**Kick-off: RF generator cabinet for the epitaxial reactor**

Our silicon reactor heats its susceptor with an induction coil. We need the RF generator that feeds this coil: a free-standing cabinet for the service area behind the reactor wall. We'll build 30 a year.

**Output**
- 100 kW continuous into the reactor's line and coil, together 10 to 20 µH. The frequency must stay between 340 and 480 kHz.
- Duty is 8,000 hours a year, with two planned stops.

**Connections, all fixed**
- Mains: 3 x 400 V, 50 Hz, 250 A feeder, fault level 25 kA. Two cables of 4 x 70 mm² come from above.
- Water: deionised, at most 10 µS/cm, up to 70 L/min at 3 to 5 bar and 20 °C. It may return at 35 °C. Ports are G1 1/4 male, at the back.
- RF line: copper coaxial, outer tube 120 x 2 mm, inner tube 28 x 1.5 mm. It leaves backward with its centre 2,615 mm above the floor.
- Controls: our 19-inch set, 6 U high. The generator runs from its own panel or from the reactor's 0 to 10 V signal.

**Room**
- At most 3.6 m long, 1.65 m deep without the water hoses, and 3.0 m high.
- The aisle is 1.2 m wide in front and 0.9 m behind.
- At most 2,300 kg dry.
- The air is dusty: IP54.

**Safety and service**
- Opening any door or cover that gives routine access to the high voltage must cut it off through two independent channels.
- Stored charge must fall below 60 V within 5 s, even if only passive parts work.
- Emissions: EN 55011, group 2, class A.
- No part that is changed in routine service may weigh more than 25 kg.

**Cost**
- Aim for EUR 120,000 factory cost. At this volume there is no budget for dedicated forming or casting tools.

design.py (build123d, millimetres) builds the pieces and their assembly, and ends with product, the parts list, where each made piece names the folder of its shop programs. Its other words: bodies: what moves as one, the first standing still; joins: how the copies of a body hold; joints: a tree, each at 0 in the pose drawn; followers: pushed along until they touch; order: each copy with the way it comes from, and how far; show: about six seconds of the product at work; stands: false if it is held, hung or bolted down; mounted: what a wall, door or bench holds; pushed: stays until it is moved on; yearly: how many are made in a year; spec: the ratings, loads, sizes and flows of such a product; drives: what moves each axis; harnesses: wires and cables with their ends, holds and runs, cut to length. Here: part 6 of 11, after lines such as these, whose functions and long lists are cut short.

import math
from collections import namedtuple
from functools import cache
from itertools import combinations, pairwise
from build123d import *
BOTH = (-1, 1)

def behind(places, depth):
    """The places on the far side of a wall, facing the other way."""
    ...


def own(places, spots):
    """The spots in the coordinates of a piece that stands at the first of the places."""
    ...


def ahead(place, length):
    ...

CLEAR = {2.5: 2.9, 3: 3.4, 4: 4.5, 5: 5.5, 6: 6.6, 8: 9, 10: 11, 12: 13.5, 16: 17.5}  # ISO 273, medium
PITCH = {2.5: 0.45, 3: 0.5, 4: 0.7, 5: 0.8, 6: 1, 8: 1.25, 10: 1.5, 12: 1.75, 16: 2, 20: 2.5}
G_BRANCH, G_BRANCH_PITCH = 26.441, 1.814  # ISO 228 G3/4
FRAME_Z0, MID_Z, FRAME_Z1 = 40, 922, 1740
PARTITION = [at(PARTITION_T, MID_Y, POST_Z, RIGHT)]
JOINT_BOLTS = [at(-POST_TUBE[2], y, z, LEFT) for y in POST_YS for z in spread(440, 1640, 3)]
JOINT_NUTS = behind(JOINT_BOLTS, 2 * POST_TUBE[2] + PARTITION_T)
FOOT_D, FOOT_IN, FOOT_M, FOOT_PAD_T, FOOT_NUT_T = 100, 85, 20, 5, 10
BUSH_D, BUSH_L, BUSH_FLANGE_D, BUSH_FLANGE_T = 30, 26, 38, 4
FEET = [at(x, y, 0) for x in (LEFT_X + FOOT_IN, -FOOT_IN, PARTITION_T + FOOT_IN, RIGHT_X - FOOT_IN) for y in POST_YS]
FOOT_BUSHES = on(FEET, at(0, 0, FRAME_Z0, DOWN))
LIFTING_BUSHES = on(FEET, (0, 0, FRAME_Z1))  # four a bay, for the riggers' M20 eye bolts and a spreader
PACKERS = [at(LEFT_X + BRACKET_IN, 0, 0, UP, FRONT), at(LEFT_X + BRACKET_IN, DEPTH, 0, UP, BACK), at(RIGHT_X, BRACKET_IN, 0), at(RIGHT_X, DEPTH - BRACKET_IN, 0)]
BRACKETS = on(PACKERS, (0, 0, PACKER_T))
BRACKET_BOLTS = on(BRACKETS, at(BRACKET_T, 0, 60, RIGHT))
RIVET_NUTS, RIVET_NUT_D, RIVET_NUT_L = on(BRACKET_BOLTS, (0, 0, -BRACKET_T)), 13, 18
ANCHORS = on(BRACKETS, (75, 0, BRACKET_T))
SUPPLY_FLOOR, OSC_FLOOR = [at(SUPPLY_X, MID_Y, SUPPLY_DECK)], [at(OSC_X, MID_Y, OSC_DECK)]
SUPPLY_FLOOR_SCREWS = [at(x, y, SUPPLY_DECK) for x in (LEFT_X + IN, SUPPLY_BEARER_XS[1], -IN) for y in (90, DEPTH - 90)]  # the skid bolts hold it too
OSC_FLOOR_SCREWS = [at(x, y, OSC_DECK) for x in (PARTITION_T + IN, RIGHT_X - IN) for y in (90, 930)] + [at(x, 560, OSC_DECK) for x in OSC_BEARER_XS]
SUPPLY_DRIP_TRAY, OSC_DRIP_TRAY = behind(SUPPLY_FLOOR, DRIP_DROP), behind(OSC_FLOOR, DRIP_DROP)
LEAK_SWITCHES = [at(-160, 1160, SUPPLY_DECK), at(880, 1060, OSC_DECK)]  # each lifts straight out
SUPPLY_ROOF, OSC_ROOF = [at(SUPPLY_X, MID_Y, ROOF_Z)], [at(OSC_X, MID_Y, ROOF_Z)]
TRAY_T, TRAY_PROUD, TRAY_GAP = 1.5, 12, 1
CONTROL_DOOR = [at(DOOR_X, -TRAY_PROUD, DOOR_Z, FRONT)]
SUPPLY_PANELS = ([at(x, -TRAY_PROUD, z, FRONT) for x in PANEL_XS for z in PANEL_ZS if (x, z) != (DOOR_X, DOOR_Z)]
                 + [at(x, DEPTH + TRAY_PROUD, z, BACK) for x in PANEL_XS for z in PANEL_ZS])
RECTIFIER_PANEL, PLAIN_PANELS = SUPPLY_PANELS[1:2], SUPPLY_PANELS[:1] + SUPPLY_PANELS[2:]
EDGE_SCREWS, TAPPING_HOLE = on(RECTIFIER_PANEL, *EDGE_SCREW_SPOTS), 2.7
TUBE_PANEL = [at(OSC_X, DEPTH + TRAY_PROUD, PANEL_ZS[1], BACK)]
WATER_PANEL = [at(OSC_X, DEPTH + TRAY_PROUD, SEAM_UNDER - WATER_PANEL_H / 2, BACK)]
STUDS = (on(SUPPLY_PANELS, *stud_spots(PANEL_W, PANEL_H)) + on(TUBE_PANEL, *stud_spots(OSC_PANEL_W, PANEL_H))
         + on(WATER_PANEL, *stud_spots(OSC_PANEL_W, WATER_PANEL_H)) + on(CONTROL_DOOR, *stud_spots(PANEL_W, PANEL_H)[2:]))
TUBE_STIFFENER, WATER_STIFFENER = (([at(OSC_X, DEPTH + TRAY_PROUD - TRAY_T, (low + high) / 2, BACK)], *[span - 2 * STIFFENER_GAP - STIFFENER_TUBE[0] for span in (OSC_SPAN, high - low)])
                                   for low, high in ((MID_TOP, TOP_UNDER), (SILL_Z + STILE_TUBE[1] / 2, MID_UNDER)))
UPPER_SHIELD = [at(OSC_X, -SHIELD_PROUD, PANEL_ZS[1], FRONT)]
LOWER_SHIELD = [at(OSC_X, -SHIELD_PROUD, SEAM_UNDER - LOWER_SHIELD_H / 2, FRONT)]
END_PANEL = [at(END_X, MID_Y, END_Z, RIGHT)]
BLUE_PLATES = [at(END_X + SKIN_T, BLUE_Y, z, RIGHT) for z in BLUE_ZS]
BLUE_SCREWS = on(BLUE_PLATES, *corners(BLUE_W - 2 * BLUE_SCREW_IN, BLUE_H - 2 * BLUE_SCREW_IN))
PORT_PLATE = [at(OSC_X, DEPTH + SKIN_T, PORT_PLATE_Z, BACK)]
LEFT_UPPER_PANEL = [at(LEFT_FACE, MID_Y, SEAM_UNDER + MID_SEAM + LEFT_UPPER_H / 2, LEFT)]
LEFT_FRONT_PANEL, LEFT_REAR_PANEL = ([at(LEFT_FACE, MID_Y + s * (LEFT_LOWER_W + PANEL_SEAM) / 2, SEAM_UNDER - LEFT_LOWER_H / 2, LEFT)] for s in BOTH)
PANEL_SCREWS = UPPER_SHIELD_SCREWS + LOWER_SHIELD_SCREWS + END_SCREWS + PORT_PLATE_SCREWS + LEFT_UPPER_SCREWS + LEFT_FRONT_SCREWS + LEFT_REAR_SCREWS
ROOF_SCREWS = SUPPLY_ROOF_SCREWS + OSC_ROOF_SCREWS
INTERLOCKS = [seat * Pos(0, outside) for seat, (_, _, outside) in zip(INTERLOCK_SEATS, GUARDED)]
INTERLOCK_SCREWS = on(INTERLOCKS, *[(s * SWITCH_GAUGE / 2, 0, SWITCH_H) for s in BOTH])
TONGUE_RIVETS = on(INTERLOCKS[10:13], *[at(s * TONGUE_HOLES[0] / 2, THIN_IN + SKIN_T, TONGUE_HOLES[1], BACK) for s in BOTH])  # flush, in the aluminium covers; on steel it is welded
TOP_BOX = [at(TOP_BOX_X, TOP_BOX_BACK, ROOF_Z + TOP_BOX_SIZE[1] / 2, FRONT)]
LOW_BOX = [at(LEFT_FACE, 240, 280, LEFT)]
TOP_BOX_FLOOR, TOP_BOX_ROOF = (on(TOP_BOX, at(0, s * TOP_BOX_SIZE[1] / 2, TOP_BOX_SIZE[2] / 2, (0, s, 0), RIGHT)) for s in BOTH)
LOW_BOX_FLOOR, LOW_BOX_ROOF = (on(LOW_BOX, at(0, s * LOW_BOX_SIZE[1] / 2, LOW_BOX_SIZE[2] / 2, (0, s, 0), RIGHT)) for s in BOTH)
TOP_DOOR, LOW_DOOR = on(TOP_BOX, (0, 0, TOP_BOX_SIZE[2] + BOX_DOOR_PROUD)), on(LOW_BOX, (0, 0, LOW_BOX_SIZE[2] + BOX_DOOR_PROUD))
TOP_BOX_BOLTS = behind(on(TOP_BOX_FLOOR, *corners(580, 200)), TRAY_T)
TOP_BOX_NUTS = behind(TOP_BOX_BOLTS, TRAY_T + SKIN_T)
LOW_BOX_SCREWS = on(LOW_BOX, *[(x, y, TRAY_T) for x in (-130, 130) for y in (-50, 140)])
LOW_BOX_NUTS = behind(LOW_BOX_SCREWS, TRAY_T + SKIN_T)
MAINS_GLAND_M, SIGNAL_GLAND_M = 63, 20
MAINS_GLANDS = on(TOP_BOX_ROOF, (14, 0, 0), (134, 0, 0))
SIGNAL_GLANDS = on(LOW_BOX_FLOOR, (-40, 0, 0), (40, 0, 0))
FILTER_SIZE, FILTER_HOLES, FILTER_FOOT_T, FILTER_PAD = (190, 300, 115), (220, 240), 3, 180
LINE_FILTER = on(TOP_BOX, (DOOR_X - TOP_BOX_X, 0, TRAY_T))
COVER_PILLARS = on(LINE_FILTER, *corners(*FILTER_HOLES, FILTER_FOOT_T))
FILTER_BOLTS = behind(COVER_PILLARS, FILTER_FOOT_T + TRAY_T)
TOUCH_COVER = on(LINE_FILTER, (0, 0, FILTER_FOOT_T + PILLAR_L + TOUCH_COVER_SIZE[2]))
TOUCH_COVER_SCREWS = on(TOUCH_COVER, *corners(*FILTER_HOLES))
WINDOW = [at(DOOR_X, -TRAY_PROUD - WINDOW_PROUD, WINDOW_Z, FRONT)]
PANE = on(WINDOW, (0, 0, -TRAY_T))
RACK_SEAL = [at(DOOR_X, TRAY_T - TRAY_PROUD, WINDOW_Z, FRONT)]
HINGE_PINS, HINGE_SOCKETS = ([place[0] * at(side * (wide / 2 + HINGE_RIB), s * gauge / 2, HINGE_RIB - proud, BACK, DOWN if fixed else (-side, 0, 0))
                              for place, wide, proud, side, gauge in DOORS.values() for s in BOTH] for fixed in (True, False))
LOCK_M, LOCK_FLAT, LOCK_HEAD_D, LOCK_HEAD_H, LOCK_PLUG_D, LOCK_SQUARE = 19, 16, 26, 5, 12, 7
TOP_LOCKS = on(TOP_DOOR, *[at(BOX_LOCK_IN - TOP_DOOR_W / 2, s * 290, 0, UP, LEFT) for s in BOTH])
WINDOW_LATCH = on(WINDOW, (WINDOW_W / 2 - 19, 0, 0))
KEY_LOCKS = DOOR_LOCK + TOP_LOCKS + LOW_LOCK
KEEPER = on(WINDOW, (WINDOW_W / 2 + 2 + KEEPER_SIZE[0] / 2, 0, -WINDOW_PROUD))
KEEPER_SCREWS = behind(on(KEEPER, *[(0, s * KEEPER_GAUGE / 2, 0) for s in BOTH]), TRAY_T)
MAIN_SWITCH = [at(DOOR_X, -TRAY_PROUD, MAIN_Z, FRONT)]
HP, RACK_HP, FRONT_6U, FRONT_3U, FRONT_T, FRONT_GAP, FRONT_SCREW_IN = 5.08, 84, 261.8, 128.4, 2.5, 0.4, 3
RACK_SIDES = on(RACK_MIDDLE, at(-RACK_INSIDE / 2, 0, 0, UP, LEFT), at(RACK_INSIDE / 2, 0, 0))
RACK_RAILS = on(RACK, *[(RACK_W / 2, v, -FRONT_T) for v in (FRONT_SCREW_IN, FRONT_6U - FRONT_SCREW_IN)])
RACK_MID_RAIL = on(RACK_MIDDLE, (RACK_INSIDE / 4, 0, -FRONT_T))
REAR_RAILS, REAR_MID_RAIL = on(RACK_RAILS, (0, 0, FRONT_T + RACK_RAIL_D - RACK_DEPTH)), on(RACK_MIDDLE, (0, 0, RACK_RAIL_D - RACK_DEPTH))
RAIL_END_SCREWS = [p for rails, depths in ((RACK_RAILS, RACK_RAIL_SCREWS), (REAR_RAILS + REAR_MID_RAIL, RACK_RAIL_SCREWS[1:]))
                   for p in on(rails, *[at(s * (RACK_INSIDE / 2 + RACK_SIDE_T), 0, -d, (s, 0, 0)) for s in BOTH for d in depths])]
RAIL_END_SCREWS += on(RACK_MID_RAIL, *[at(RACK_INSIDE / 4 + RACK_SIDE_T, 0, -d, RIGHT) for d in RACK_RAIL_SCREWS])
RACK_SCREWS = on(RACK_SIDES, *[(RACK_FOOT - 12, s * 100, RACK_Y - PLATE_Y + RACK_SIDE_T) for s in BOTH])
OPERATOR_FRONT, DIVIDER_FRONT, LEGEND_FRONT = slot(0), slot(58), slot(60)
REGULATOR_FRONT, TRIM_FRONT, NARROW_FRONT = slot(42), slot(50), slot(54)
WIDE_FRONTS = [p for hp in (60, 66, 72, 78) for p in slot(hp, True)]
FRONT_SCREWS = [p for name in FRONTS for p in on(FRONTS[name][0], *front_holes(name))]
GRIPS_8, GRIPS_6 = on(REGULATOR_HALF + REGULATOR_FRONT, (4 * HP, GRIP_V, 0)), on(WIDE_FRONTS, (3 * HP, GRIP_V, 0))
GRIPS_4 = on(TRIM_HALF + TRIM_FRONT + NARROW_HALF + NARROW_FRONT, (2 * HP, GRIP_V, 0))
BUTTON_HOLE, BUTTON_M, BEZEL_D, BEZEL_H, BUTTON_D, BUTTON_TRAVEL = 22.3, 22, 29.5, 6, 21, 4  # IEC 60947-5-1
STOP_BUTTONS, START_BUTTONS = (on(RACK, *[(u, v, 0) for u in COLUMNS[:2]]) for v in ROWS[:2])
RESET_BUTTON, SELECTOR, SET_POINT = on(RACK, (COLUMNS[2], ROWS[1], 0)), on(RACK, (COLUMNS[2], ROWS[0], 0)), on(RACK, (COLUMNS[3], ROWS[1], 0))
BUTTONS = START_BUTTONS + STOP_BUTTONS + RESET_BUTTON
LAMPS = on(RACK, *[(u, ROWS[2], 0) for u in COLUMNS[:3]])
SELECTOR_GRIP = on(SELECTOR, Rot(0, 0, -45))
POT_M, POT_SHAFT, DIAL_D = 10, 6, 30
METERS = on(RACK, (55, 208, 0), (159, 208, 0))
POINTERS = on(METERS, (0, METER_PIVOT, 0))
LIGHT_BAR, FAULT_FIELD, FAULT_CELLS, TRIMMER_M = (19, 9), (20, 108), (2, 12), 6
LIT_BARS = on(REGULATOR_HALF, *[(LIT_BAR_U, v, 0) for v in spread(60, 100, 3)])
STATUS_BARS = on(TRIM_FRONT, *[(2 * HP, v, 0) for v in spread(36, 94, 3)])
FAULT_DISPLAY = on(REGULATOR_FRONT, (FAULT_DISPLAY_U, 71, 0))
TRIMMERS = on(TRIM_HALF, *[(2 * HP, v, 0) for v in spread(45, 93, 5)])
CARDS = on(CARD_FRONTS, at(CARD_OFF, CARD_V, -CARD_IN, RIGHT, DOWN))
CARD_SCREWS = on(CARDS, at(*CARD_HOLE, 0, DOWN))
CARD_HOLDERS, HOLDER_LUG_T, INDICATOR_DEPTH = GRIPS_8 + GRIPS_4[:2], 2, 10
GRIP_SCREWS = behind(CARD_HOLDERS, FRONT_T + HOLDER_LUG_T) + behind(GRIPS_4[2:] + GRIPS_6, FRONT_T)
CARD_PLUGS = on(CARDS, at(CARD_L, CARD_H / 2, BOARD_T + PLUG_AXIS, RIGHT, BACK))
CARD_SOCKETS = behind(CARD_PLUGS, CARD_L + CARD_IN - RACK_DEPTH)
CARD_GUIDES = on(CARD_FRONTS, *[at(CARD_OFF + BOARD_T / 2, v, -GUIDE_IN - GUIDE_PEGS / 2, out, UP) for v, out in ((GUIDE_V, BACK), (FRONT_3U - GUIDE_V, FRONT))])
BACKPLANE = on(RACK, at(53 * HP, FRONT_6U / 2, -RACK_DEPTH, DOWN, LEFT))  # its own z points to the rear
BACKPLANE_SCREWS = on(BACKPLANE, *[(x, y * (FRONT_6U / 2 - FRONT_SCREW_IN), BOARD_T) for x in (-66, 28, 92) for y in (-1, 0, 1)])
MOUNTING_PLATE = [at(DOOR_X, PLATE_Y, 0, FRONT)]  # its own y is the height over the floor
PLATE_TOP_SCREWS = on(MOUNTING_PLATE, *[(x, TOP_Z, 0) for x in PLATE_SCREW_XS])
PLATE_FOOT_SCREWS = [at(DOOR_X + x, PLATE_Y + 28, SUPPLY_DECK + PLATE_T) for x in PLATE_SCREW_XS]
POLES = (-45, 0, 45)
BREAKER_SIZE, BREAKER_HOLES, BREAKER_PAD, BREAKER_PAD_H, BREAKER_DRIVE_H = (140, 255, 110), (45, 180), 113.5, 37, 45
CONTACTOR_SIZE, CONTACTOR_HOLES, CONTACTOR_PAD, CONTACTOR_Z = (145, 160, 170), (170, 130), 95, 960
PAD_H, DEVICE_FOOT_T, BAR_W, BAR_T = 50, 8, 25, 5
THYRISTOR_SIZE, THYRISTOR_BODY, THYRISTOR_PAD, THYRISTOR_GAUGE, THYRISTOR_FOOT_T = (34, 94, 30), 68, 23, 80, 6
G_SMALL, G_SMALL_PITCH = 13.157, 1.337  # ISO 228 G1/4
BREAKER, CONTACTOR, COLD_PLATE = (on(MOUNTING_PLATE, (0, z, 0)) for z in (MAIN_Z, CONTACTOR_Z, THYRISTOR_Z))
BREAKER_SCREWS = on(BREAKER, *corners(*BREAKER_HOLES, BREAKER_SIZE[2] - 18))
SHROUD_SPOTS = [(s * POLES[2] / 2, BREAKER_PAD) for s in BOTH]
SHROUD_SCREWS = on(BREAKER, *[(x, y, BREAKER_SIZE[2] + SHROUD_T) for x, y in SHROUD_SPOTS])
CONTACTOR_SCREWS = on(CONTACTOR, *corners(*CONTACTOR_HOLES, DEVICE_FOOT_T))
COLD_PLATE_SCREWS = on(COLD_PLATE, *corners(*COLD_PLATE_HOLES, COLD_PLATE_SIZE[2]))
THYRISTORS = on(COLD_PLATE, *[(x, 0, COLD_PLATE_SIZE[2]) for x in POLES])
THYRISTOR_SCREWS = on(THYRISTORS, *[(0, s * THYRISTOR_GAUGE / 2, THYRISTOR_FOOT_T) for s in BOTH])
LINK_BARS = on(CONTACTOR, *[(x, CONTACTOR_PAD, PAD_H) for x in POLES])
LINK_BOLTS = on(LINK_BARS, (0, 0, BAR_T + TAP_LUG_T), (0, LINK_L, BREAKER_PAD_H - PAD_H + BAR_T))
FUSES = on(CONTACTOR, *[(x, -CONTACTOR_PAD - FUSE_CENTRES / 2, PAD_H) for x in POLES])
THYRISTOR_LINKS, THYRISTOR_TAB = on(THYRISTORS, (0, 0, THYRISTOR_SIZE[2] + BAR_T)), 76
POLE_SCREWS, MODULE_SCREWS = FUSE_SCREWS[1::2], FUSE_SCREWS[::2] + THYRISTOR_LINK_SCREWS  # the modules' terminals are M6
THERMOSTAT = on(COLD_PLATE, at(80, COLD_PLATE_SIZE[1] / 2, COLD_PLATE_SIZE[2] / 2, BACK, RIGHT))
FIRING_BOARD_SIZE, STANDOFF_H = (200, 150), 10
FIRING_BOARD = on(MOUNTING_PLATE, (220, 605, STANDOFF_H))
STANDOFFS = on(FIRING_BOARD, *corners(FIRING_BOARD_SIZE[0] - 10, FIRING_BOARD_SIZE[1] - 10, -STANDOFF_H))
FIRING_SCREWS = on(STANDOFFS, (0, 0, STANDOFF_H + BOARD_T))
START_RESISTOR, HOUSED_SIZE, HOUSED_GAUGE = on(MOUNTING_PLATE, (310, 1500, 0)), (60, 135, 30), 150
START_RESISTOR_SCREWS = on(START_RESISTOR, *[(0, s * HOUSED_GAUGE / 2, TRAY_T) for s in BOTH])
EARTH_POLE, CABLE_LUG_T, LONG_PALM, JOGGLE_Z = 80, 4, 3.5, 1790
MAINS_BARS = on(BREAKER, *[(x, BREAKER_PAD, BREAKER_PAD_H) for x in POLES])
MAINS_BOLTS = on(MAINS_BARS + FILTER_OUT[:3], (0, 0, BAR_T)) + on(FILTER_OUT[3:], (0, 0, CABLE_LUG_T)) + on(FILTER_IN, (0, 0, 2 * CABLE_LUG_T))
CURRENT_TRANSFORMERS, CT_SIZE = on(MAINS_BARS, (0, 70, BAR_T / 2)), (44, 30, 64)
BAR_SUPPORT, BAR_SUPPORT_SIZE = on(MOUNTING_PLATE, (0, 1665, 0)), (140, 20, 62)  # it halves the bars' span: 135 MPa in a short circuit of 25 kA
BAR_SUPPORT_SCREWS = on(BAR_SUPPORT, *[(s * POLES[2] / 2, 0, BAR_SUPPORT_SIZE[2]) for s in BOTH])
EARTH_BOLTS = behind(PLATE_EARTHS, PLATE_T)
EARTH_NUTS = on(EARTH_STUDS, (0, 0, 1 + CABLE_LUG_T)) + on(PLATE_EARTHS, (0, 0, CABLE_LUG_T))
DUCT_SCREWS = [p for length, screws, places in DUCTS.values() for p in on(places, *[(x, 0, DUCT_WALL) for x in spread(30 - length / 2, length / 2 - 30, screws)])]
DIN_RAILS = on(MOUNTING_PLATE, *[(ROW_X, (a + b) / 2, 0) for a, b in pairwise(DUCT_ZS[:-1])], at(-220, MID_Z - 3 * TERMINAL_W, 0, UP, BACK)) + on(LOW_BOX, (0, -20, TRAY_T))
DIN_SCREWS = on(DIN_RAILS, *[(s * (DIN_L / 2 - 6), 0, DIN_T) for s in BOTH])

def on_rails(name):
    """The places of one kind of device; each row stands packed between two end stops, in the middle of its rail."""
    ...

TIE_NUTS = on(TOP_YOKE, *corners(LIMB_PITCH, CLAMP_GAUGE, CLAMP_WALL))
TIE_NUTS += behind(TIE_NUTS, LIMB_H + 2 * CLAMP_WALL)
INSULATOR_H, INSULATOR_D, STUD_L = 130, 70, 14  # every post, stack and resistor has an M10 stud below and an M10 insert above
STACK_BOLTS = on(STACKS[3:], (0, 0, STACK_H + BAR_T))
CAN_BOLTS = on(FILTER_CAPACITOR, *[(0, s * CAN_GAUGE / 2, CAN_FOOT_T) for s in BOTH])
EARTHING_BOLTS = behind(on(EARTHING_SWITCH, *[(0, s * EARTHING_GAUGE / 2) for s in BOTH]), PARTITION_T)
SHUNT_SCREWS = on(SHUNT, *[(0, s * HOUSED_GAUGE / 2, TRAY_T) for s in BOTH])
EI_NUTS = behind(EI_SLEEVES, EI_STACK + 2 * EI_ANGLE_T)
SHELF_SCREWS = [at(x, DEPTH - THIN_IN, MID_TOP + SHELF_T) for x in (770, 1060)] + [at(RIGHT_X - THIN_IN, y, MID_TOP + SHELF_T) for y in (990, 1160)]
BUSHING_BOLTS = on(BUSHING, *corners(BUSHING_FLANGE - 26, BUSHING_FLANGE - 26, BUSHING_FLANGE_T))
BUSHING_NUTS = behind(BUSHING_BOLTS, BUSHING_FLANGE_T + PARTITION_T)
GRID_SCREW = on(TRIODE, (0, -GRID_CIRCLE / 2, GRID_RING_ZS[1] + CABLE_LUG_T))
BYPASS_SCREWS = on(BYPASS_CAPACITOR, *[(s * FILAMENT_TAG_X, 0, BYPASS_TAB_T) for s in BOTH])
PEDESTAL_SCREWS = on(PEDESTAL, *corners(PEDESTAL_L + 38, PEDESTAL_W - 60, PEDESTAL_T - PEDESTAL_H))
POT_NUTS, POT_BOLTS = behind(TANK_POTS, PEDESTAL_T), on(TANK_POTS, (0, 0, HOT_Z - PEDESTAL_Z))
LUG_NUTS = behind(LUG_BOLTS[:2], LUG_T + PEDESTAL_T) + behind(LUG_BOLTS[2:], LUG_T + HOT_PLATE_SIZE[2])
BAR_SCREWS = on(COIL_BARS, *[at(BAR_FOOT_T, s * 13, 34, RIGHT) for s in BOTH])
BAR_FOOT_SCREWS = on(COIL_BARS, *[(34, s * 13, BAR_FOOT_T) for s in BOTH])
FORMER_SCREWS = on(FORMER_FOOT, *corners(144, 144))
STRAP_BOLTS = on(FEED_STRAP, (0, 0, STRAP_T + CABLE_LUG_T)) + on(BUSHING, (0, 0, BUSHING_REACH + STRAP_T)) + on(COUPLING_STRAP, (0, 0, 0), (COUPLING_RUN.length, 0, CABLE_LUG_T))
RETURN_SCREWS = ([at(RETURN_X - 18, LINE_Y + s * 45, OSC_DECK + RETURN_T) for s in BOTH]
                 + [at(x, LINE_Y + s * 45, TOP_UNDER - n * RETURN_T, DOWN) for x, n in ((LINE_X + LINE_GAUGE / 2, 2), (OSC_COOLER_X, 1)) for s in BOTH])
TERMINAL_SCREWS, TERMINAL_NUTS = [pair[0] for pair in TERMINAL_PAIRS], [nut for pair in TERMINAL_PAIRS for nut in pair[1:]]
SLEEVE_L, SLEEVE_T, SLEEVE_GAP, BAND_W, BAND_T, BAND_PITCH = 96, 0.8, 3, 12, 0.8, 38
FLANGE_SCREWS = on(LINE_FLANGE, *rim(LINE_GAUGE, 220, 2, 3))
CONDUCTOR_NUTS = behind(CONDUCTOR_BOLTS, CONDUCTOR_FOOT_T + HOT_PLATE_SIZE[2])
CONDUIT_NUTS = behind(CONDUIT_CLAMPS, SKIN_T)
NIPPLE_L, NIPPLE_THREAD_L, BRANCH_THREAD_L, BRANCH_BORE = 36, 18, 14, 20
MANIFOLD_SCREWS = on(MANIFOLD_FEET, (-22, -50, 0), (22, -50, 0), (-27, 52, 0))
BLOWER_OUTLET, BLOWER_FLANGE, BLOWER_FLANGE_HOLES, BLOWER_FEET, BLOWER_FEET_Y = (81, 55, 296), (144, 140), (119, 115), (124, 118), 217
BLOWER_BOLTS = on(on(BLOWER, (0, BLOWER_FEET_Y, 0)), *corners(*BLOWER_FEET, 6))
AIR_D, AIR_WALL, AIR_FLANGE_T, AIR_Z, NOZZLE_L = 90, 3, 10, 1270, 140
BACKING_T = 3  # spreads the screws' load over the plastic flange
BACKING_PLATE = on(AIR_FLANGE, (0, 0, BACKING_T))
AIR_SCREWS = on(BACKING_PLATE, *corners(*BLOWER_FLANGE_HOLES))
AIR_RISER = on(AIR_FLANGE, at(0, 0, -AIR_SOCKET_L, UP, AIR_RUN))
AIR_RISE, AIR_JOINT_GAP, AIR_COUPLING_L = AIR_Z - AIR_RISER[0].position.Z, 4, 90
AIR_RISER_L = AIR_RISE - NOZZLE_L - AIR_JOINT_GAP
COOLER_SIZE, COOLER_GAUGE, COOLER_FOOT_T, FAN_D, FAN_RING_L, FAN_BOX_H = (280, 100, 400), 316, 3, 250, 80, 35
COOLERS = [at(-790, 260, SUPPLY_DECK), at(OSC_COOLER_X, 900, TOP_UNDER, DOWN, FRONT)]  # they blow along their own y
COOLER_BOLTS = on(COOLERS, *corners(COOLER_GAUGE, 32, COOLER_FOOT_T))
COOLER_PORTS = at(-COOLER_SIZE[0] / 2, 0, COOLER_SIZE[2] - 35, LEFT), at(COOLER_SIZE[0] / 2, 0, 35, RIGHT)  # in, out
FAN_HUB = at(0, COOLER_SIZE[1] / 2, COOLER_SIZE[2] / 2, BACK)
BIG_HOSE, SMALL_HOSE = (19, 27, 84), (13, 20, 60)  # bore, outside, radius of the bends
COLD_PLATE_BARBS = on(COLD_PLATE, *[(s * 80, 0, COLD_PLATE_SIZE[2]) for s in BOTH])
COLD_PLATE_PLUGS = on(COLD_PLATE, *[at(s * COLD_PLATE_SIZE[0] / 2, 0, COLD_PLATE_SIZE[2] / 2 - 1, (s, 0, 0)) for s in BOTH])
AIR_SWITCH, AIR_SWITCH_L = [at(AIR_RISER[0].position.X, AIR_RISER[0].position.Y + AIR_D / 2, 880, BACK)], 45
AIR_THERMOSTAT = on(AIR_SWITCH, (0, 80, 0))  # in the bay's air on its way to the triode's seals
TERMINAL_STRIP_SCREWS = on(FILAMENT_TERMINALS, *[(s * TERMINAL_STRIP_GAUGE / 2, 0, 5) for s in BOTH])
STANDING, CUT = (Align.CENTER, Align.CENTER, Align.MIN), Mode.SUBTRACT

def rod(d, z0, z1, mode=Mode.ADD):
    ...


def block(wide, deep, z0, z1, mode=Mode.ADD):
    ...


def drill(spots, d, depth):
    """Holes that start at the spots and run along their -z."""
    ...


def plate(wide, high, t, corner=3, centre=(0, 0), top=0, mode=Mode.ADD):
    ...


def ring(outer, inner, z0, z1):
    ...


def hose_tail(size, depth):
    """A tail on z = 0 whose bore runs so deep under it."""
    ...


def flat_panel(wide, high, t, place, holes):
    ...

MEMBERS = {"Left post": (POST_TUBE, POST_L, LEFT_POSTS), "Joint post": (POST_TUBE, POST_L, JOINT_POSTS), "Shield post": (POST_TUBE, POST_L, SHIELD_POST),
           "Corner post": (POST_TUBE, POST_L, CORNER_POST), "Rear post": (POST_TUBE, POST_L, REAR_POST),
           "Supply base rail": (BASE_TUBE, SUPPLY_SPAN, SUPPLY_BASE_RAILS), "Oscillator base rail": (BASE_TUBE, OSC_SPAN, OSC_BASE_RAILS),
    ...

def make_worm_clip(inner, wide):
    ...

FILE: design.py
def make_backing_plate():
    return flat_panel(*BLOWER_FLANGE, BACKING_T, BACKING_PLATE, ((BACKING_PLATE, AIR_D + 12), (AIR_SCREWS, CLEAR[6])))


def make_air_pipe(length, mitred_start=False):
    """A pipe along z whose mitres turn toward +x."""
    with BuildPart() as pipe:
        rod(AIR_D, -AIR_D * mitred_start, length + AIR_D)
        rod(AIR_D - 2 * AIR_WALL, -AIR_D, length + AIR_D, CUT)
        split(bisect_by=Plane((0, 0, length), z_dir=(-1, 0, -1)))
        if mitred_start:
            split(bisect_by=Plane((0, 0, 0), z_dir=(-1, 0, 1)))
    return pipe.part


def make_air_riser():
    with BuildPart() as pipe:
        add(ring(AIR_D, AIR_D - 2 * AIR_WALL, 0, AIR_RISER_L))
        drill(own(AIR_RISER, AIR_SWITCH + AIR_THERMOSTAT), G_SMALL, 2 * AIR_WALL)
    return pipe.part


def make_air_coupling():
    band = make_worm_clip(AIR_D + 9, BAND_W)
    with BuildPart() as sleeve:
        add(ring(AIR_D + 10, AIR_D - 0.2, -AIR_COUPLING_L / 2, AIR_COUPLING_L / 2))
        with Locations(*[(0, 0, s * (AIR_COUPLING_L / 2 - BAND_W)) for s in BOTH]):
            add(band)
    return sleeve.part


def make_air_cooler():
    wide, deep, high = COOLER_SIZE
    with BuildPart() as cooler:
        block(wide, deep, 0, high)
        plate(70, 70, FAN_BOX_H, 6, top=high + FAN_BOX_H)  # terminal box
        plate(COOLER_GAUGE + 30, deep - 40, COOLER_FOOT_T, top=COOLER_FOOT_T)
        drill(own(COOLERS, COOLER_BOLTS[:4]), CLEAR[6], COOLER_FOOT_T)
        with Locations(*COOLER_PORTS):
            hose_tail(SMALL_HOSE, wide - 3)
        drill([(s * (wide / 2 - 8), 0, high - 35) for s in BOTH], 8, high - 70)
        with Locations(FAN_HUB):
            rod(FAN_D + 12, 0, FAN_RING_L)
            rod(FAN_D + 6, -16, FAN_RING_L, CUT)
        with BuildSketch(FAN_HUB * Pos(0, 0, FAN_RING_L)):  # guard
            for d in range(FAN_D - 14, 80, -22):
                Circle(d / 2)
                Circle(d / 2 - 2.5, mode=CUT)
            Rectangle(FAN_D + 8, 8)
            Rectangle(8, FAN_D + 8)
        extrude(amount=-3)
        with Locations(FAN_HUB):
            rod(72, FAN_RING_L - 25, FAN_RING_L + 20)  # motor
            rod(12.2, FAN_RING_L - 25, FAN_RING_L + 10, CUT)
        with Locations((0, -deep / 2)):
            block(wide - 30, 30, 50, high - 50, CUT)
        with GridLocations(12, 0, 21, 1):
            block(9, deep - 30, 50, high - 50, CUT)  # between the fins
    return cooler.part


def make_fan_rotor():
    with BuildPart() as rotor:
        rod(90, 12, FAN_RING_L - 26)
        rod(12, 12, FAN_RING_L + 9.9)
        with PolarLocations(FAN_D / 4 + 14, 5):
            with Locations((0, 0, 33)):
                Box(FAN_D / 2 - 38, 62, 2, rotation=(30, 0, 0))
    return rotor.part


# ---------------------------------------------------------------- Parts list
STEEL, SHEET, STAINLESS, ALUMINIUM, EXTRUSION = "mild steel S235", "steel DC01", "stainless steel 304", "aluminium 5052-H32", "aluminium 6063-T6"
COPPER, WINDING, G10, DEVICE = "copper ETP", "copper winding", "G10 laminate", "PA6-GF30 V0"
CORE_STEEL, EI_STEEL = "grain-oriented electrical steel", "electrical steel M400-50A"
CREAM, DARK, GREY, PEBBLE, BLACK = "#ddd6ba paint", "#2a2d31 paint", "#b4b5ab paint", "#bdbca6 paint", "black paint"
BEZEL_GREY, LAMINATE, VARNISH, PORCELAIN = "#55565a plastic", "#a9b884 plastic", "#7a3520 paint", "#5b2f1e paint"
BOARD, CARD_NAMES = ("FR4", "green paint"), ("Regulator card", "Fault card", "Trim card", "Status card")
FOOT_UNIT = "levelling foot M20 x 75 with lock nut, steel base 100, rubber pad, 2000 kg"
GROMMET_UNIT = "quick-fit grommet with a conical nose, bore 20, for hole 26 in sheet 2"
STUD_UNIT = "quarter-turn panel fastener: slotted snap-in stud 6 with cross pin, and rivet-in cam receptacle 14 with detent"
HINGE_UNIT = "weld-on pin hinge with ribs, barrel 10, 80 long"
LOCK_UNIT = "cam lock 19 x 20, cam 30, keyed alike"
LATCH_UNIT = "cam latch 19 x 20, cam 30, wing knob"
HANDLE_UNIT = "door-coupling rotary handle for a main switch, shaft 8"
MAINS_GLAND_UNIT = "nickel-plated EMC gland M63 x 1.5 with lock nut, for cable 36"
SIGNAL_GLAND_UNIT = "nickel-plated EMC gland M20 x 1.5 with lock nut, for cable 7.4"
BUTTON_UNIT = "push button 22 mm with grey bezel, momentary, 1 NO + 1 NC, 24 V"
LAMP_UNIT = "signal lamp 22 mm, LED, 24 V AC/DC, white, screw terminals"
SELECTOR_UNIT = "selector switch 22 mm with grey bezel and thumb grip, 2 positions, 24 V"
POT_UNIT = "ten-turn potentiometer 10k with counting dial"
METER_UNIT = "moving-coil panel meter 96 x 48, 1 mA"
TRIMMER_UNIT = "panel trimmer 10k with screw-on cap, M6"
BREAKER_UNIT = "moulded-case breaker 3-pole, frame 400 A, release 250 A, 25 kA, with rotary drive and shaft"

TRIODE_UNIT = "water-cooled power triode, 18 kV 18 A, 150 kW anode loss, filament 10 V 312 A"
TANK_POT_UNIT = "water-cooled ceramic RF pot capacitor 7.6 nF 16 kV"
VALVE_UNIT = "ball valve G3/4, female, lever, DN 20, 30 bar"
MONITOR_UNIT = "flow monitor G3/4, 5 to 50 L/min, sight glass, contact 24 V"
BRAID_UNIT = "braided stainless hose DN 32 with elbows and G1 1/4 unions, 16 bar"
BLOWER_UNIT = "centrifugal blower 160, motor 400 V 0.37 kW, 600 m3/h at 500 Pa"
COOLER_UNIT = "air-water cooler 5 kW with axial fan 250, motor 400 V 120 W"


def thread(is_male, d, start, end, pitch=None):
    return {"male": is_male, "d": d, "pitch": pitch or PITCH[d], "from": start, "to": end}


def male(d, z0, z1, pitch=None):
    return thread(True, d, (0, 0, z0), (0, 0, z1), pitch)


def female(d, z0, z1, pitch=None, xy=(0, 0)):
    return thread(False, d, (*xy, z0), (*xy, z1), pitch)


def post_threads(high):
    return male(10, 0, -STUD_L), female(10, high, high - 20)


def made(material, finish, *threads, **words):
    return {"material": material, "finish": finish, **({"threads": threads} if threads else {}), **words}


def bought(name, material, finish, grams, *threads, **words):
    return {"bought": name, "grams": grams, **made(material, finish, *threads, **words)}


def standard(name):
    return {"bought": name}


def mesh(size, grams):
    return bought(f"shielding gasket, knitted wire on silicone sponge, self-adhesive, {size}", "foam", "dark grey rubber", grams)


def card_holder(hp, grams):
    screw = own(CARD_HOLDERS[-(hp == 4):], CARD_SCREWS[-(hp == 4):])[0]
    return bought(f"card holder for a front of {hp} HP", "zinc", "nickel", grams, thread(False, 2.5, tuple(screw.position), tuple(ahead(screw, -9))))


def cut_hose(size, first, *way):
    points = [first.position, *map(Vector, way[:-1]), way[-1].position]
    legs = [b - a for a, b in zip(points, points[1:])]
    turns = [math.radians(a.get_angle(b)) for a, b in zip(legs, legs[1:])]
    length = sum(leg.length for leg in legs) - size[2] * sum(2 * math.tan(turn / 2) - turn for turn in turns)
    return bought(f"non-conducting EPDM water hose {size[0]} x {size[1]}, 16 bar, {length:.0f} long", "rubber EPDM", "#b23a2e rubber",
                  round(length * (0.35 if size is BIG_HOSE else 0.22)))


BEZEL_THREAD, RING_THREAD = male(BUTTON_M, 0, -16, 1.5), female(BUTTON_M, -FRONT_T, -17, 1.5)
# fasteners that serve in several places: the standard, and the places of each use
STOCK = {
    "Cap screw M6x10": ("ISO4762 M6x10", {"Mounting plate screw": PLATE_TOP_SCREWS + PLATE_FOOT_SCREWS + RACK_SCREWS, "Return strap screw": RETURN_SCREWS}),
    "Cap screw M6x12": ("ISO4762 M6x12", {"Supply floor screw": SUPPLY_FLOOR_SCREWS, "Low box screw": LOW_BOX_SCREWS, "Shelf screw": SHELF_SCREWS, "Pedestal screw": PEDESTAL_SCREWS,
                                          "Line flange screw": FLANGE_SCREWS, "Manifold screw": MANIFOLD_SCREWS, "Cooler bolt": COOLER_BOLTS, "Grid screw": GRID_SCREW}),
    "Cap screw M6x16": ("ISO4762 M6x16", {"Oscillator floor screw": OSC_FLOOR_SCREWS, "Contactor screw": CONTACTOR_SCREWS, "Bar foot screw": BAR_FOOT_SCREWS}),
    "Cap screw M6x20": ("ISO4762 M6x20", {"Thyristor screw": THYRISTOR_SCREWS, "Coil support screw": BAR_SCREWS + FORMER_SCREWS, "Air flange screw": AIR_SCREWS}),
    "Cap screw M10x20": ("ISO4762 M10x20", {"Link bolt": LINK_BOLTS, "Mains bolt": MAINS_BOLTS, "Terminal screw": TERMINAL_SCREWS[:-4]}),
    "Cap screw M10x30": ("ISO4762 M10x30", {"Long terminal screw": TERMINAL_SCREWS[-4:]}),
    "Pan screw M2.5x8": ("ISO7045 M2.5x8", {"Front screw": FRONT_SCREWS, "Card screw": CARD_SCREWS + BACKPLANE_SCREWS}),
    "Pan screw M4x10": ("ISO7045 M4x10", {"Rail end screw": RAIL_END_SCREWS, "Terminal strip screw": TERMINAL_STRIP_SCREWS, "Shroud screw": SHROUD_SCREWS, "Bypass screw": BYPASS_SCREWS}),
    "Pan screw M5x8": ("ISO7045 M5x8", {"Resistor screw": START_RESISTOR_SCREWS + SHUNT_SCREWS, "Device rail screw": DIN_SCREWS, "Duct screw": DUCT_SCREWS}),
    "Bolt M8x16": ("ISO4017 M8x16", {"Top box bolt": TOP_BOX_BOLTS + FILTER_BOLTS, "Blower bolt": BLOWER_BOLTS, "Capacitor bolt": CAN_BOLTS, "Earthing switch bolt": EARTHING_BOLTS}),
    "Bolt M8x20": ("ISO4017 M8x20", {"Earth bolt": EARTH_BOLTS, "Bushing bolt": BUSHING_BOLTS}),
    "Bolt M10x20": ("ISO4017 M10x20", {"Joint bolt": JOINT_BOLTS, "Stack bolt": STACK_BOLTS, "Tank capacitor bolt": POT_BOLTS, "Strap bolt": STRAP_BOLTS}),
    "Nut M8": ("ISO4032 M8", {"Top box nut": TOP_BOX_NUTS, "Bushing nut": BUSHING_NUTS, "Lug nut": LUG_NUTS + CONDUCTOR_NUTS, "Conduit nut": CONDUIT_NUTS, "Earth nut": EARTH_NUTS}),
    "Nut M10": ("ISO4032 M10", {"Joint nut": JOINT_NUTS, "Core nut": EI_NUTS, "Terminal nut": TERMINAL_NUTS}),
    "Nut M12": ("ISO4032 M12", {"Tie nut": TIE_NUTS, "Tank capacitor nut": POT_NUTS}),
}
USES = {use: (name, places) for name, (_, uses) in STOCK.items() for use, places in uses.items()}

PIECES = {
    # Frames
    **{name: (places, made(STEEL, DARK)) for name, (_, _, places) in MEMBERS.items()},
    "Foot bush": (FOOT_BUSHES, made(STEEL, DARK)),
    "Lifting bush": (LIFTING_BUSHES, made(STEEL, DARK, folder="foot_bush")),
    "Levelling foot": (FEET, bought(FOOT_UNIT, "steel", "brass", 785, male(FOOT_M, FRAME_Z0 - BUSH_FLANGE_T, 100))),
    "Bracket packer": (PACKERS, made(STEEL, BLACK)),
    "Floor bracket": (BRACKETS, made(STEEL, "#62666a paint")),
    "Bracket bolt": (BRACKET_BOLTS, standard("ISO4017 M10x25")),
    "Rivet nut": (RIVET_NUTS, bought("flush knurled rivet nut M10, grip 3 to 5", "steel", "zinc steel", 8, female(10, 0, -RIVET_NUT_L))),
    "Floor anchor": (ANCHORS, bought("wedge anchor M12 with nut and washer", "steel", "zinc steel", 54)),
    "Supply floor": (SUPPLY_FLOOR, made("galvanised steel DX51D", "zinc steel")),
    "Oscillator floor": (OSC_FLOOR, made("aluminium 5083", "aluminium")),
    "Supply drip tray": (SUPPLY_DRIP_TRAY, made(SHEET, DARK)),
    "Oscillator drip tray": (OSC_DRIP_TRAY, made(SHEET, DARK)),
    "Leak switch": (LEAK_SWITCHES, bought("float switch G3/4 with terminal head, stem 122, reed contact 24 V, opens at 5 mm of water", "PP", "white plastic", 45,
                                          male(G_BRANCH, 0, -BRANCH_THREAD_L, G_BRANCH_PITCH))),
    "Partition": (PARTITION, made(ALUMINIUM, "aluminium")),
    # Skin
    "Supply roof": (SUPPLY_ROOF, made(SHEET, DARK)),
    "Oscillator roof": (OSC_ROOF, made(ALUMINIUM, DARK)),
    "Upper shield": (UPPER_SHIELD, made(ALUMINIUM, CREAM)),
    "Lower shield": (LOWER_SHIELD, made(ALUMINIUM, CREAM)),
    "End panel": (END_PANEL, made(ALUMINIUM, CREAM)),
    "Upper shield gasket": (UPPER_SHIELD, mesh("24 x 1, 3.7 m", 110)),
    "Lower shield gasket": (LOWER_SHIELD, mesh("24 x 1, 3.8 m", 115)),
    "End gasket": (END_PANEL, mesh("24 x 1, 8 m", 240)),
    "Monitor plate": (BLUE_PLATES, made(ALUMINIUM, "#17406e paint")),
    "Monitor plate screw": (BLUE_SCREWS + EDGE_SCREWS, standard("TAPPING 3.5x9.5")),
    "Port plate": (PORT_PLATE, made(ALUMINIUM, DARK)),
    "Left upper panel": (LEFT_UPPER_PANEL, made(SHEET, CREAM)),
    "Left front panel": (LEFT_FRONT_PANEL, made(SHEET, CREAM)),
    "Left rear panel": (LEFT_REAR_PANEL, made(SHEET, CREAM)),
    "Panel screw": (PANEL_SCREWS + ROOF_SCREWS, standard("ISO7045 M5x10")),
    "Supply panel": (PLAIN_PANELS, made(SHEET, CREAM)),
    "Rectifier panel": (RECTIFIER_PANEL, made(SHEET, CREAM)),
    "Tube panel": (TUBE_PANEL, made(SHEET, CREAM)),
    "Water panel": (WATER_PANEL, made(SHEET, CREAM)),
    "Tube panel stiffener": (TUBE_STIFFENER[0], made(STEEL, CREAM)),
    "Water panel stiffener": (WATER_STIFFENER[0], made(STEEL, CREAM)),
    "Supply panel gasket": (SUPPLY_PANELS + CONTROL_DOOR, mesh("6 x 13, 3.2 m", 120)),
    "Tube panel gasket": (TUBE_PANEL, mesh("6 x 13, 3.7 m", 140)),
    "Water panel gasket": (WATER_PANEL, mesh("6 x 13, 3.4 m", 130)),
    "Quarter turn stud": (STUDS, bought(STUD_UNIT, "steel", "nickel", 22)),
    "Stud receptacle": (STUDS, bought(STUD_UNIT, "steel", "nickel", 13)),
    "Interlock switch": (INTERLOCKS, bought("tongue-operated safety switch 31 x 67, 2 NC with positive opening to IEC 60947-5-1, 24 V 2 A", "PA6-GF30", "red plastic", 90)),
    "Interlock tongue": (INTERLOCKS, bought("angled tongue for a safety switch, to be welded or riveted on", STAINLESS, "steel", 14)),
    "Tongue rivet": (TONGUE_RIVETS, bought("blind rivet 3.2 x 8, countersunk 90 degrees, aluminium, grip 3 to 5", "aluminium AlMg3.5", CREAM, 0.4, set=True)),
    "Interlock screw": (INTERLOCK_SCREWS, standard("ISO4762 M4x30")),
    # Doors, window and boxes
    "Control door": (CONTROL_DOOR, made(SHEET, CREAM)),
    "Rack seal": (RACK_SEAL, made("foam", "black rubber")),
    "Window frame": (WINDOW, made(SHEET, "#a4a7a5 paint")),
    "Window gasket": (WINDOW, bought("self-adhesive foam strip 8 x 4.5, 1.9 m", "foam", "black rubber", 8)),
    "Window pane": (PANE, made("acrylic", "clear")),
    "Window keeper": (KEEPER, made("acetal (POM)", "black plastic")),
    "Keeper screw": (KEEPER_SCREWS, standard("ISO7045 M4x12")),
    "Hinge pin": (HINGE_PINS, bought(HINGE_UNIT, STEEL, "#62666a paint", 30)),
    "Hinge socket": (HINGE_SOCKETS, bought(HINGE_UNIT, STEEL, "#62666a paint", 25)),
    "Lock barrel": (KEY_LOCKS, bought(LOCK_UNIT, "zinc", "black paint", 25, male(LOCK_M, 0, -20, 1))),
    "Lock plug": (KEY_LOCKS, bought(LOCK_UNIT, "zinc", "chrome", 22)),
    "Lock cam": (KEY_LOCKS, bought(LOCK_UNIT, "steel", "zinc steel", 15)),
    "Lock nut": (behind(KEY_LOCKS, TRAY_T), bought(LOCK_UNIT, "steel", "zinc steel", 3, female(LOCK_M, 0, 3, 1))),
    "Key": (TOP_LOCKS[:1], bought(LOCK_UNIT, "brass", "nickel", 9)),
    "Latch barrel": (WINDOW_LATCH, bought(LATCH_UNIT, "zinc", "black paint", 25, male(LOCK_M, 0, -20, 1))),
    "Latch wing": (WINDOW_LATCH, bought(LATCH_UNIT, "PA6-GF30", "black plastic", 20)),
    "Latch cam": (WINDOW_LATCH, bought(LATCH_UNIT, "steel", "zinc steel", 15)),
    "Latch nut": (behind(WINDOW_LATCH, TRAY_T), bought(LATCH_UNIT, "steel", "zinc steel", 3, female(LOCK_M, 0, 3, 1))),
    "Main switch rosette": (MAIN_SWITCH, bought(HANDLE_UNIT, "PA6-GF30", "black plastic", 55, male(BUTTON_M, 0, -12, 1.5))),
    "Main switch knob": (MAIN_SWITCH, bought(HANDLE_UNIT, "PA6-GF30", "black plastic", 70)),
    "Main switch nut": (behind(MAIN_SWITCH, TRAY_T), bought(HANDLE_UNIT, "PA6-GF30", "black plastic", 3, female(BUTTON_M, 0, 5, 1.5))),
    "Top box shell": (TOP_BOX, made(SHEET, CREAM)),
    "Top box floor": (TOP_BOX_FLOOR, made(SHEET, CREAM)),
    "Top box roof": (TOP_BOX_ROOF, made(SHEET, CREAM)),
    "Top box door": (TOP_DOOR, made(SHEET, CREAM)),
    "Top box seal": (TOP_DOOR, bought("self-adhesive foam strip 6 x 25, 2.9 m", "foam", "black rubber", 50)),
    "Mains gland": (MAINS_GLANDS, bought(MAINS_GLAND_UNIT, "brass", "nickel", 550, male(MAINS_GLAND_M, 0, -9, 1.5))),
    "Mains gland nut": (behind(MAINS_GLANDS, TRAY_T), bought(MAINS_GLAND_UNIT, "brass", "nickel", 37, female(MAINS_GLAND_M, 0, 5, 1.5))),
    "Line filter": (LINE_FILTER, bought("three-phase mains filter 480 V 250 A", "steel", "zinc steel", 9000,
                    *[female(10, FILTER_SIZE[2] / 2, FILTER_SIZE[2] / 2 - 2 * BAR_T, xy=(x, s * FILTER_PAD)) for x in (*POLES, EARTH_POLE) for s in BOTH])),
    "Cover pillar": (COVER_PILLARS, made("free-cutting steel 11SMnPb30", "zinc steel")),
    "Touch cover": (TOUCH_COVER, made(ALUMINIUM, "aluminium")),
    "Touch cover screw": (TOUCH_COVER_SCREWS, standard("ISO7045 M6x12")),
    "Low box shell": (LOW_BOX, made(SHEET, GREY)),
    "Low box floor": (LOW_BOX_FLOOR, made(SHEET, GREY)),
    "Low box roof": (LOW_BOX_ROOF, made(SHEET, GREY)),
    "Low box door": (LOW_DOOR, made(SHEET, GREY)),
    "Low box seal": (LOW_DOOR, bought("self-adhesive foam strip 6 x 25, 1.5 m", "foam", "black rubber", 25)),
    "Low box nut": (LOW_BOX_NUTS, standard("ISO4032 M6")),
    "Signal gland": (SIGNAL_GLANDS, bought(SIGNAL_GLAND_UNIT, "brass", "nickel", 45, male(SIGNAL_GLAND_M, 0, -9, 1.5))),
    "Signal gland nut": (behind(SIGNAL_GLANDS, TRAY_T), bought(SIGNAL_GLAND_UNIT, "brass", "nickel", 5, female(SIGNAL_GLAND_M, 0, 3.5, 1.5))),
    # Control rack
    "Rack side": (RACK_SIDES, made(ALUMINIUM, "aluminium")),
    "Rack rail": (RACK_RAILS[:1], made(EXTRUSION, "aluminium")),
    "Rack top rail": (RACK_RAILS[1:], made(EXTRUSION, "aluminium")),
    "Rack middle rail": (RACK_MID_RAIL, made(EXTRUSION, "aluminium")),
    "Rack rear rail": (REAR_RAILS, made(EXTRUSION, "aluminium")),
    "Rack rear middle rail": (REAR_MID_RAIL, made(EXTRUSION, "aluminium")),
    "Operator front": (OPERATOR_FRONT, made(ALUMINIUM, PEBBLE)),
    "Divider front": (DIVIDER_FRONT, made(ALUMINIUM, "aluminium")),
    "Legend front": (LEGEND_FRONT, made(ALUMINIUM, PEBBLE)),
    "Regulator front": (REGULATOR_FRONT, made(ALUMINIUM, PEBBLE)),
    "Trim front": (TRIM_FRONT, made(ALUMINIUM, PEBBLE)),
    "Narrow front": (NARROW_FRONT, made(ALUMINIUM, PEBBLE)),
    "Wide front": (WIDE_FRONTS, made(ALUMINIUM, PEBBLE)),
    "Broad grip": (GRIPS_8, bought("plug-in unit grip 8 HP", "aluminium", "#d9d6de plastic", 15, female(2.5, 0, 8))),
    "Narrow grip": (GRIPS_4, bought("plug-in unit grip 4 HP", "aluminium", "#d9d6de plastic", 8, female(2.5, 0, 8))),
    "Medium grip": (GRIPS_6, bought("plug-in unit grip 6 HP", "aluminium", "#d9d6de plastic", 12, female(2.5, 0, 8))),
    "Grip screw": (GRIP_SCREWS, standard("ISO7045 M2.5x10")),
    "Button bezel": (BUTTONS, bought(BUTTON_UNIT, "PA6", BEZEL_GREY, 12, BEZEL_THREAD)),
    "Start button": (START_BUTTONS, bought(BUTTON_UNIT, "PC", "#0fa968 plastic", 3)),
    "Stop button": (STOP_BUTTONS, bought(BUTTON_UNIT, "PC", "#cf2233 plastic", 3)),
    "Reset button": (RESET_BUTTON, bought(BUTTON_UNIT, "PC", "#e3cb1c plastic", 3)),
    "Button contacts": (BUTTONS, bought(BUTTON_UNIT, "PA6", "grey plastic", 30, RING_THREAD)),
    "Lamp bezel": (LAMPS, bought(LAMP_UNIT, "PA6", BEZEL_GREY, 12, BEZEL_THREAD)),
    "Lamp lens": (LAMPS[::2], bought(LAMP_UNIT, "PC", "#a9adb0 plastic", 3)),
    "Clear lamp lens": (LAMPS[1:2], bought(LAMP_UNIT, "PC", "clear", 3)),
    "Lamp holder": (LAMPS, bought(LAMP_UNIT, "PA6", "grey plastic", 25, RING_THREAD)),
    "Selector bezel": (SELECTOR, bought(SELECTOR_UNIT, "PA6", BEZEL_GREY, 12, BEZEL_THREAD)),
    "Selector grip": (SELECTOR_GRIP, bought(SELECTOR_UNIT, "PA6", BEZEL_GREY, 7)),
    "Selector contacts": (SELECTOR, bought(SELECTOR_UNIT, "PA6", "grey plastic", 30, RING_THREAD)),
    "Potentiometer": (SET_POINT, bought(POT_UNIT, "PA6", "blue plastic", 22, male(POT_M, -FRONT_T, 6, 0.75))),
    "Dial collar": (SET_POINT, bought(POT_UNIT, "PA6", "black plastic", 6, female(POT_M, 0, 7, 0.75))),
    "Set point knob": (SET_POINT, bought(POT_UNIT, "PA6", "black plastic", 14)),
    "Dial face": (SET_POINT, bought(POT_UNIT, "aluminium", "aluminium", 1)),
    "Meter case": (METERS, bought(METER_UNIT, "PC", "#2b2b2d plastic", 140)),
    "Meter scale": (METERS, bought(METER_UNIT, "aluminium", "white paint", 9)),
    "Meter pointer": (POINTERS, bought(METER_UNIT, "aluminium", "black paint", 0.2)),
    "Meter glass": (METERS, bought(METER_UNIT, "glass", "clear", 14)),
    "Meter clamp": (METERS, bought("push-on retaining clip for a panel meter 96 x 48", "PC", "black plastic", 9)),
    "Lit light bar": (LIT_BARS, bought("LED light bar 19 x 9 on an angled base, bright green, 2 V 20 mA", "PC", "#5cf01e plastic", 3)),
    "Lit status bar": (STATUS_BARS[1:2], bought("LED light bar 9 x 19 on an angled base, bright green, 2 V 20 mA", "PC", "#5cf01e plastic", 3)),
    "Dark light bar": (STATUS_BARS[::2], bought("LED light bar 9 x 19 on an angled base, green, 2 V 20 mA", "PC", "#12805a plastic", 3)),
    "Fault display": (FAULT_DISPLAY, bought("LED array 2 x 12 on an angled base, red, 2 V 10 mA", "PC", "#7e1a2b plastic", 28)),
    "Trimmer": (TRIMMERS, bought(TRIMMER_UNIT, "PA6", "blue plastic", 3, male(TRIMMER_M, -FRONT_T, 5, 0.5))),
    "Trimmer cap": (TRIMMERS, bought(TRIMMER_UNIT, "PA6", "white plastic", 0.5, female(TRIMMER_M, 0, 6, 0.5))),
    **{name: ([place], made(*BOARD)) for name, place in zip(CARD_NAMES, CARDS)},
    "Broad card holder": (CARD_HOLDERS[:2], card_holder(8, 5)),
    "Narrow card holder": (CARD_HOLDERS[2:], card_holder(4, 4)),
    "Card plug": (CARD_PLUGS, bought("DIN 41612 type C plug, 32 pins, angled", "PBT-GF30", "light grey plastic", 11)),
    "Card socket": (CARD_SOCKETS, bought("DIN 41612 type C socket, 32 contacts, straight", "PBT-GF30", "light grey plastic", 13)),
    "Card guide": (CARD_GUIDES, bought("card guide for 160 cards, groove 2, press-in pegs", "PC", "red plastic", 8)),

    "Backplane": (BACKPLANE, made(*BOARD)),
    # Switchgear
    "Mounting plate": (MOUNTING_PLATE, made("galvanised steel DX51D", "zinc steel")),
    "Main breaker": (BREAKER, bought(BREAKER_UNIT, "BMC", "dark grey plastic", 6200,
                     *[female(10, BREAKER_PAD_H, BREAKER_PAD_H - 20, xy=(x, s * BREAKER_PAD)) for x in POLES for s in BOTH],
                                     *[female(4, BREAKER_SIZE[2], BREAKER_SIZE[2] - 12, xy=spot) for spot in SHROUD_SPOTS])),
    "Terminal shroud": (BREAKER, bought("terminal cover IP2X for the moulded-case breaker", "PC V0", "dark grey plastic", 34)),
    "Breaker shaft": (BREAKER, bought(BREAKER_UNIT, "steel", "zinc steel", 240)),
    "Breaker screw": (BREAKER_SCREWS, standard("ISO4762 M5x100")),
    "Main contactor": (CONTACTOR, bought("contactor 3-pole 265 A 400 V, coil 400 V AC, with a mirror contact and 1 NO", "BMC", "light grey plastic", 6500,
                       *[female(d, PAD_H, PAD_H - 20, xy=(x, s * CONTACTOR_PAD)) for x in POLES for s, d in ((1, 10), (-1, 8))])),
    "Link bar": (LINK_BARS, made(COPPER, "copper")),
    "Cold plate": (COLD_PLATE, made(COPPER, "copper")),
    "Cold plate screw": (COLD_PLATE_SCREWS, standard("ISO4762 M6x25")),
    "Cold plate plug": (COLD_PLATE_PLUGS, bought("brass blanking plug G1/4 with collar", "brass", "brass", 13, male(G_SMALL, 0, -8, G_SMALL_PITCH))),
    "Cold plate barb": (COLD_PLATE_BARBS, bought("brass hose tail G1/4 for hose 13", "brass", "brass", 28, male(G_SMALL, 0, -6, G_SMALL_PITCH))),
    "Thyristor module": (THYRISTORS, bought("thyristor pair module 34 mm, 1600 V 160 A", "PBT-GF30", "white plastic", 170,
                         *[female(6, THYRISTOR_SIZE[2], THYRISTOR_SIZE[2] - 16, xy=(0, k * THYRISTOR_PAD)) for k in (-1, 0, 1)])),
    "Fuse": (FUSES, bought("semiconductor fuse 315 A 690 V, bolted tags", "ceramic steatite", "white plastic", 300)),
    "Pole screw": (POLE_SCREWS, standard("ISO4762 M8x16")),
    "Module screw": (MODULE_SCREWS, bought("socket cap screw M6 x 16 with a flange of 14", "steel", "zinc steel", 7, male(6, 0, -16))),
    "Thyristor link": (THYRISTOR_LINKS, made(COPPER, "copper")),
    "Thermostat": (THERMOSTAT, bought("disc thermostat with M4 stud, opens at 70 C, 24 V", "brass", "black plastic", 9, male(4, 0, -6))),
    "Firing board": (FIRING_BOARD, made(*BOARD)),
    "Standoff": (STANDOFFS, bought("brass board pillar M3, 10 long, with stud 6", "brass", "brass", 2.2, male(3, 0, -6), female(3, STANDOFF_H, STANDOFF_H - 6))),
    "Firing board screw": (FIRING_SCREWS, standard("ISO7045 M3x6")),
    "Start resistor": (START_RESISTOR, bought("aluminium-housed resistor 47 ohm 200 W, with leads", "aluminium", "aluminium", 480)),
    "Mains bar": (MAINS_BARS, made(COPPER, BLACK)),
    "Bar support": (BAR_SUPPORT, made(G10, LAMINATE)),
    "Bar support screw": (BAR_SUPPORT_SCREWS, standard("ISO4762 M6x70")),
    "Current transformer": (CURRENT_TRANSFORMERS, bought("current transformer 250 A to 100 mA, window 30.5 x 10.5, with bar clamp", "PC", "dark grey plastic", 190)),
    "Device rail": (DIN_RAILS, bought("top-hat rail 35 x 7.5, 220 long", "steel", "zinc steel", 80)),
    "Two-pole breaker": (on_rails("Two-pole breaker"), bought("circuit breaker 2-pole C10 400 V", DEVICE, "light grey plastic", 136)),
    "Fuse holder": (on_rails("Fuse holder"), bought("fuse holder 3-pole 10 x 38 with fuses 20 A gG, 500 V, 100 kA", DEVICE, "light grey plastic", 190)),
    "Blower breaker": (on_rails("Blower breaker"), bought("motor-protective circuit breaker 1 to 1.6 A, phase-loss sensitive, 100 kA", DEVICE, "light grey plastic", 250)),
    "Fan breaker": (on_rails("Fan breaker"), bought("motor-protective circuit breaker 0.25 to 0.4 A, phase-loss sensitive, 100 kA, with a signal contact", DEVICE, "light grey plastic", 245)),
    "Filament relay": (on_rails("Filament relay"), bought("self-powered AC current switch, closes above 6 A, contact 24 V 1 A", DEVICE, "grey plastic", 85)),
    "Small contactor": (on_rails("Small contactor"), bought("contactor 3-pole 9 A with a mirror contact, coil 24 V DC", DEVICE, "grey plastic", 129.6)),
    "Control supply": (on_rails("Control supply"), bought("rail power supply 400 V to 24 V 5 A 120 W", DEVICE, "light grey plastic", 432)),
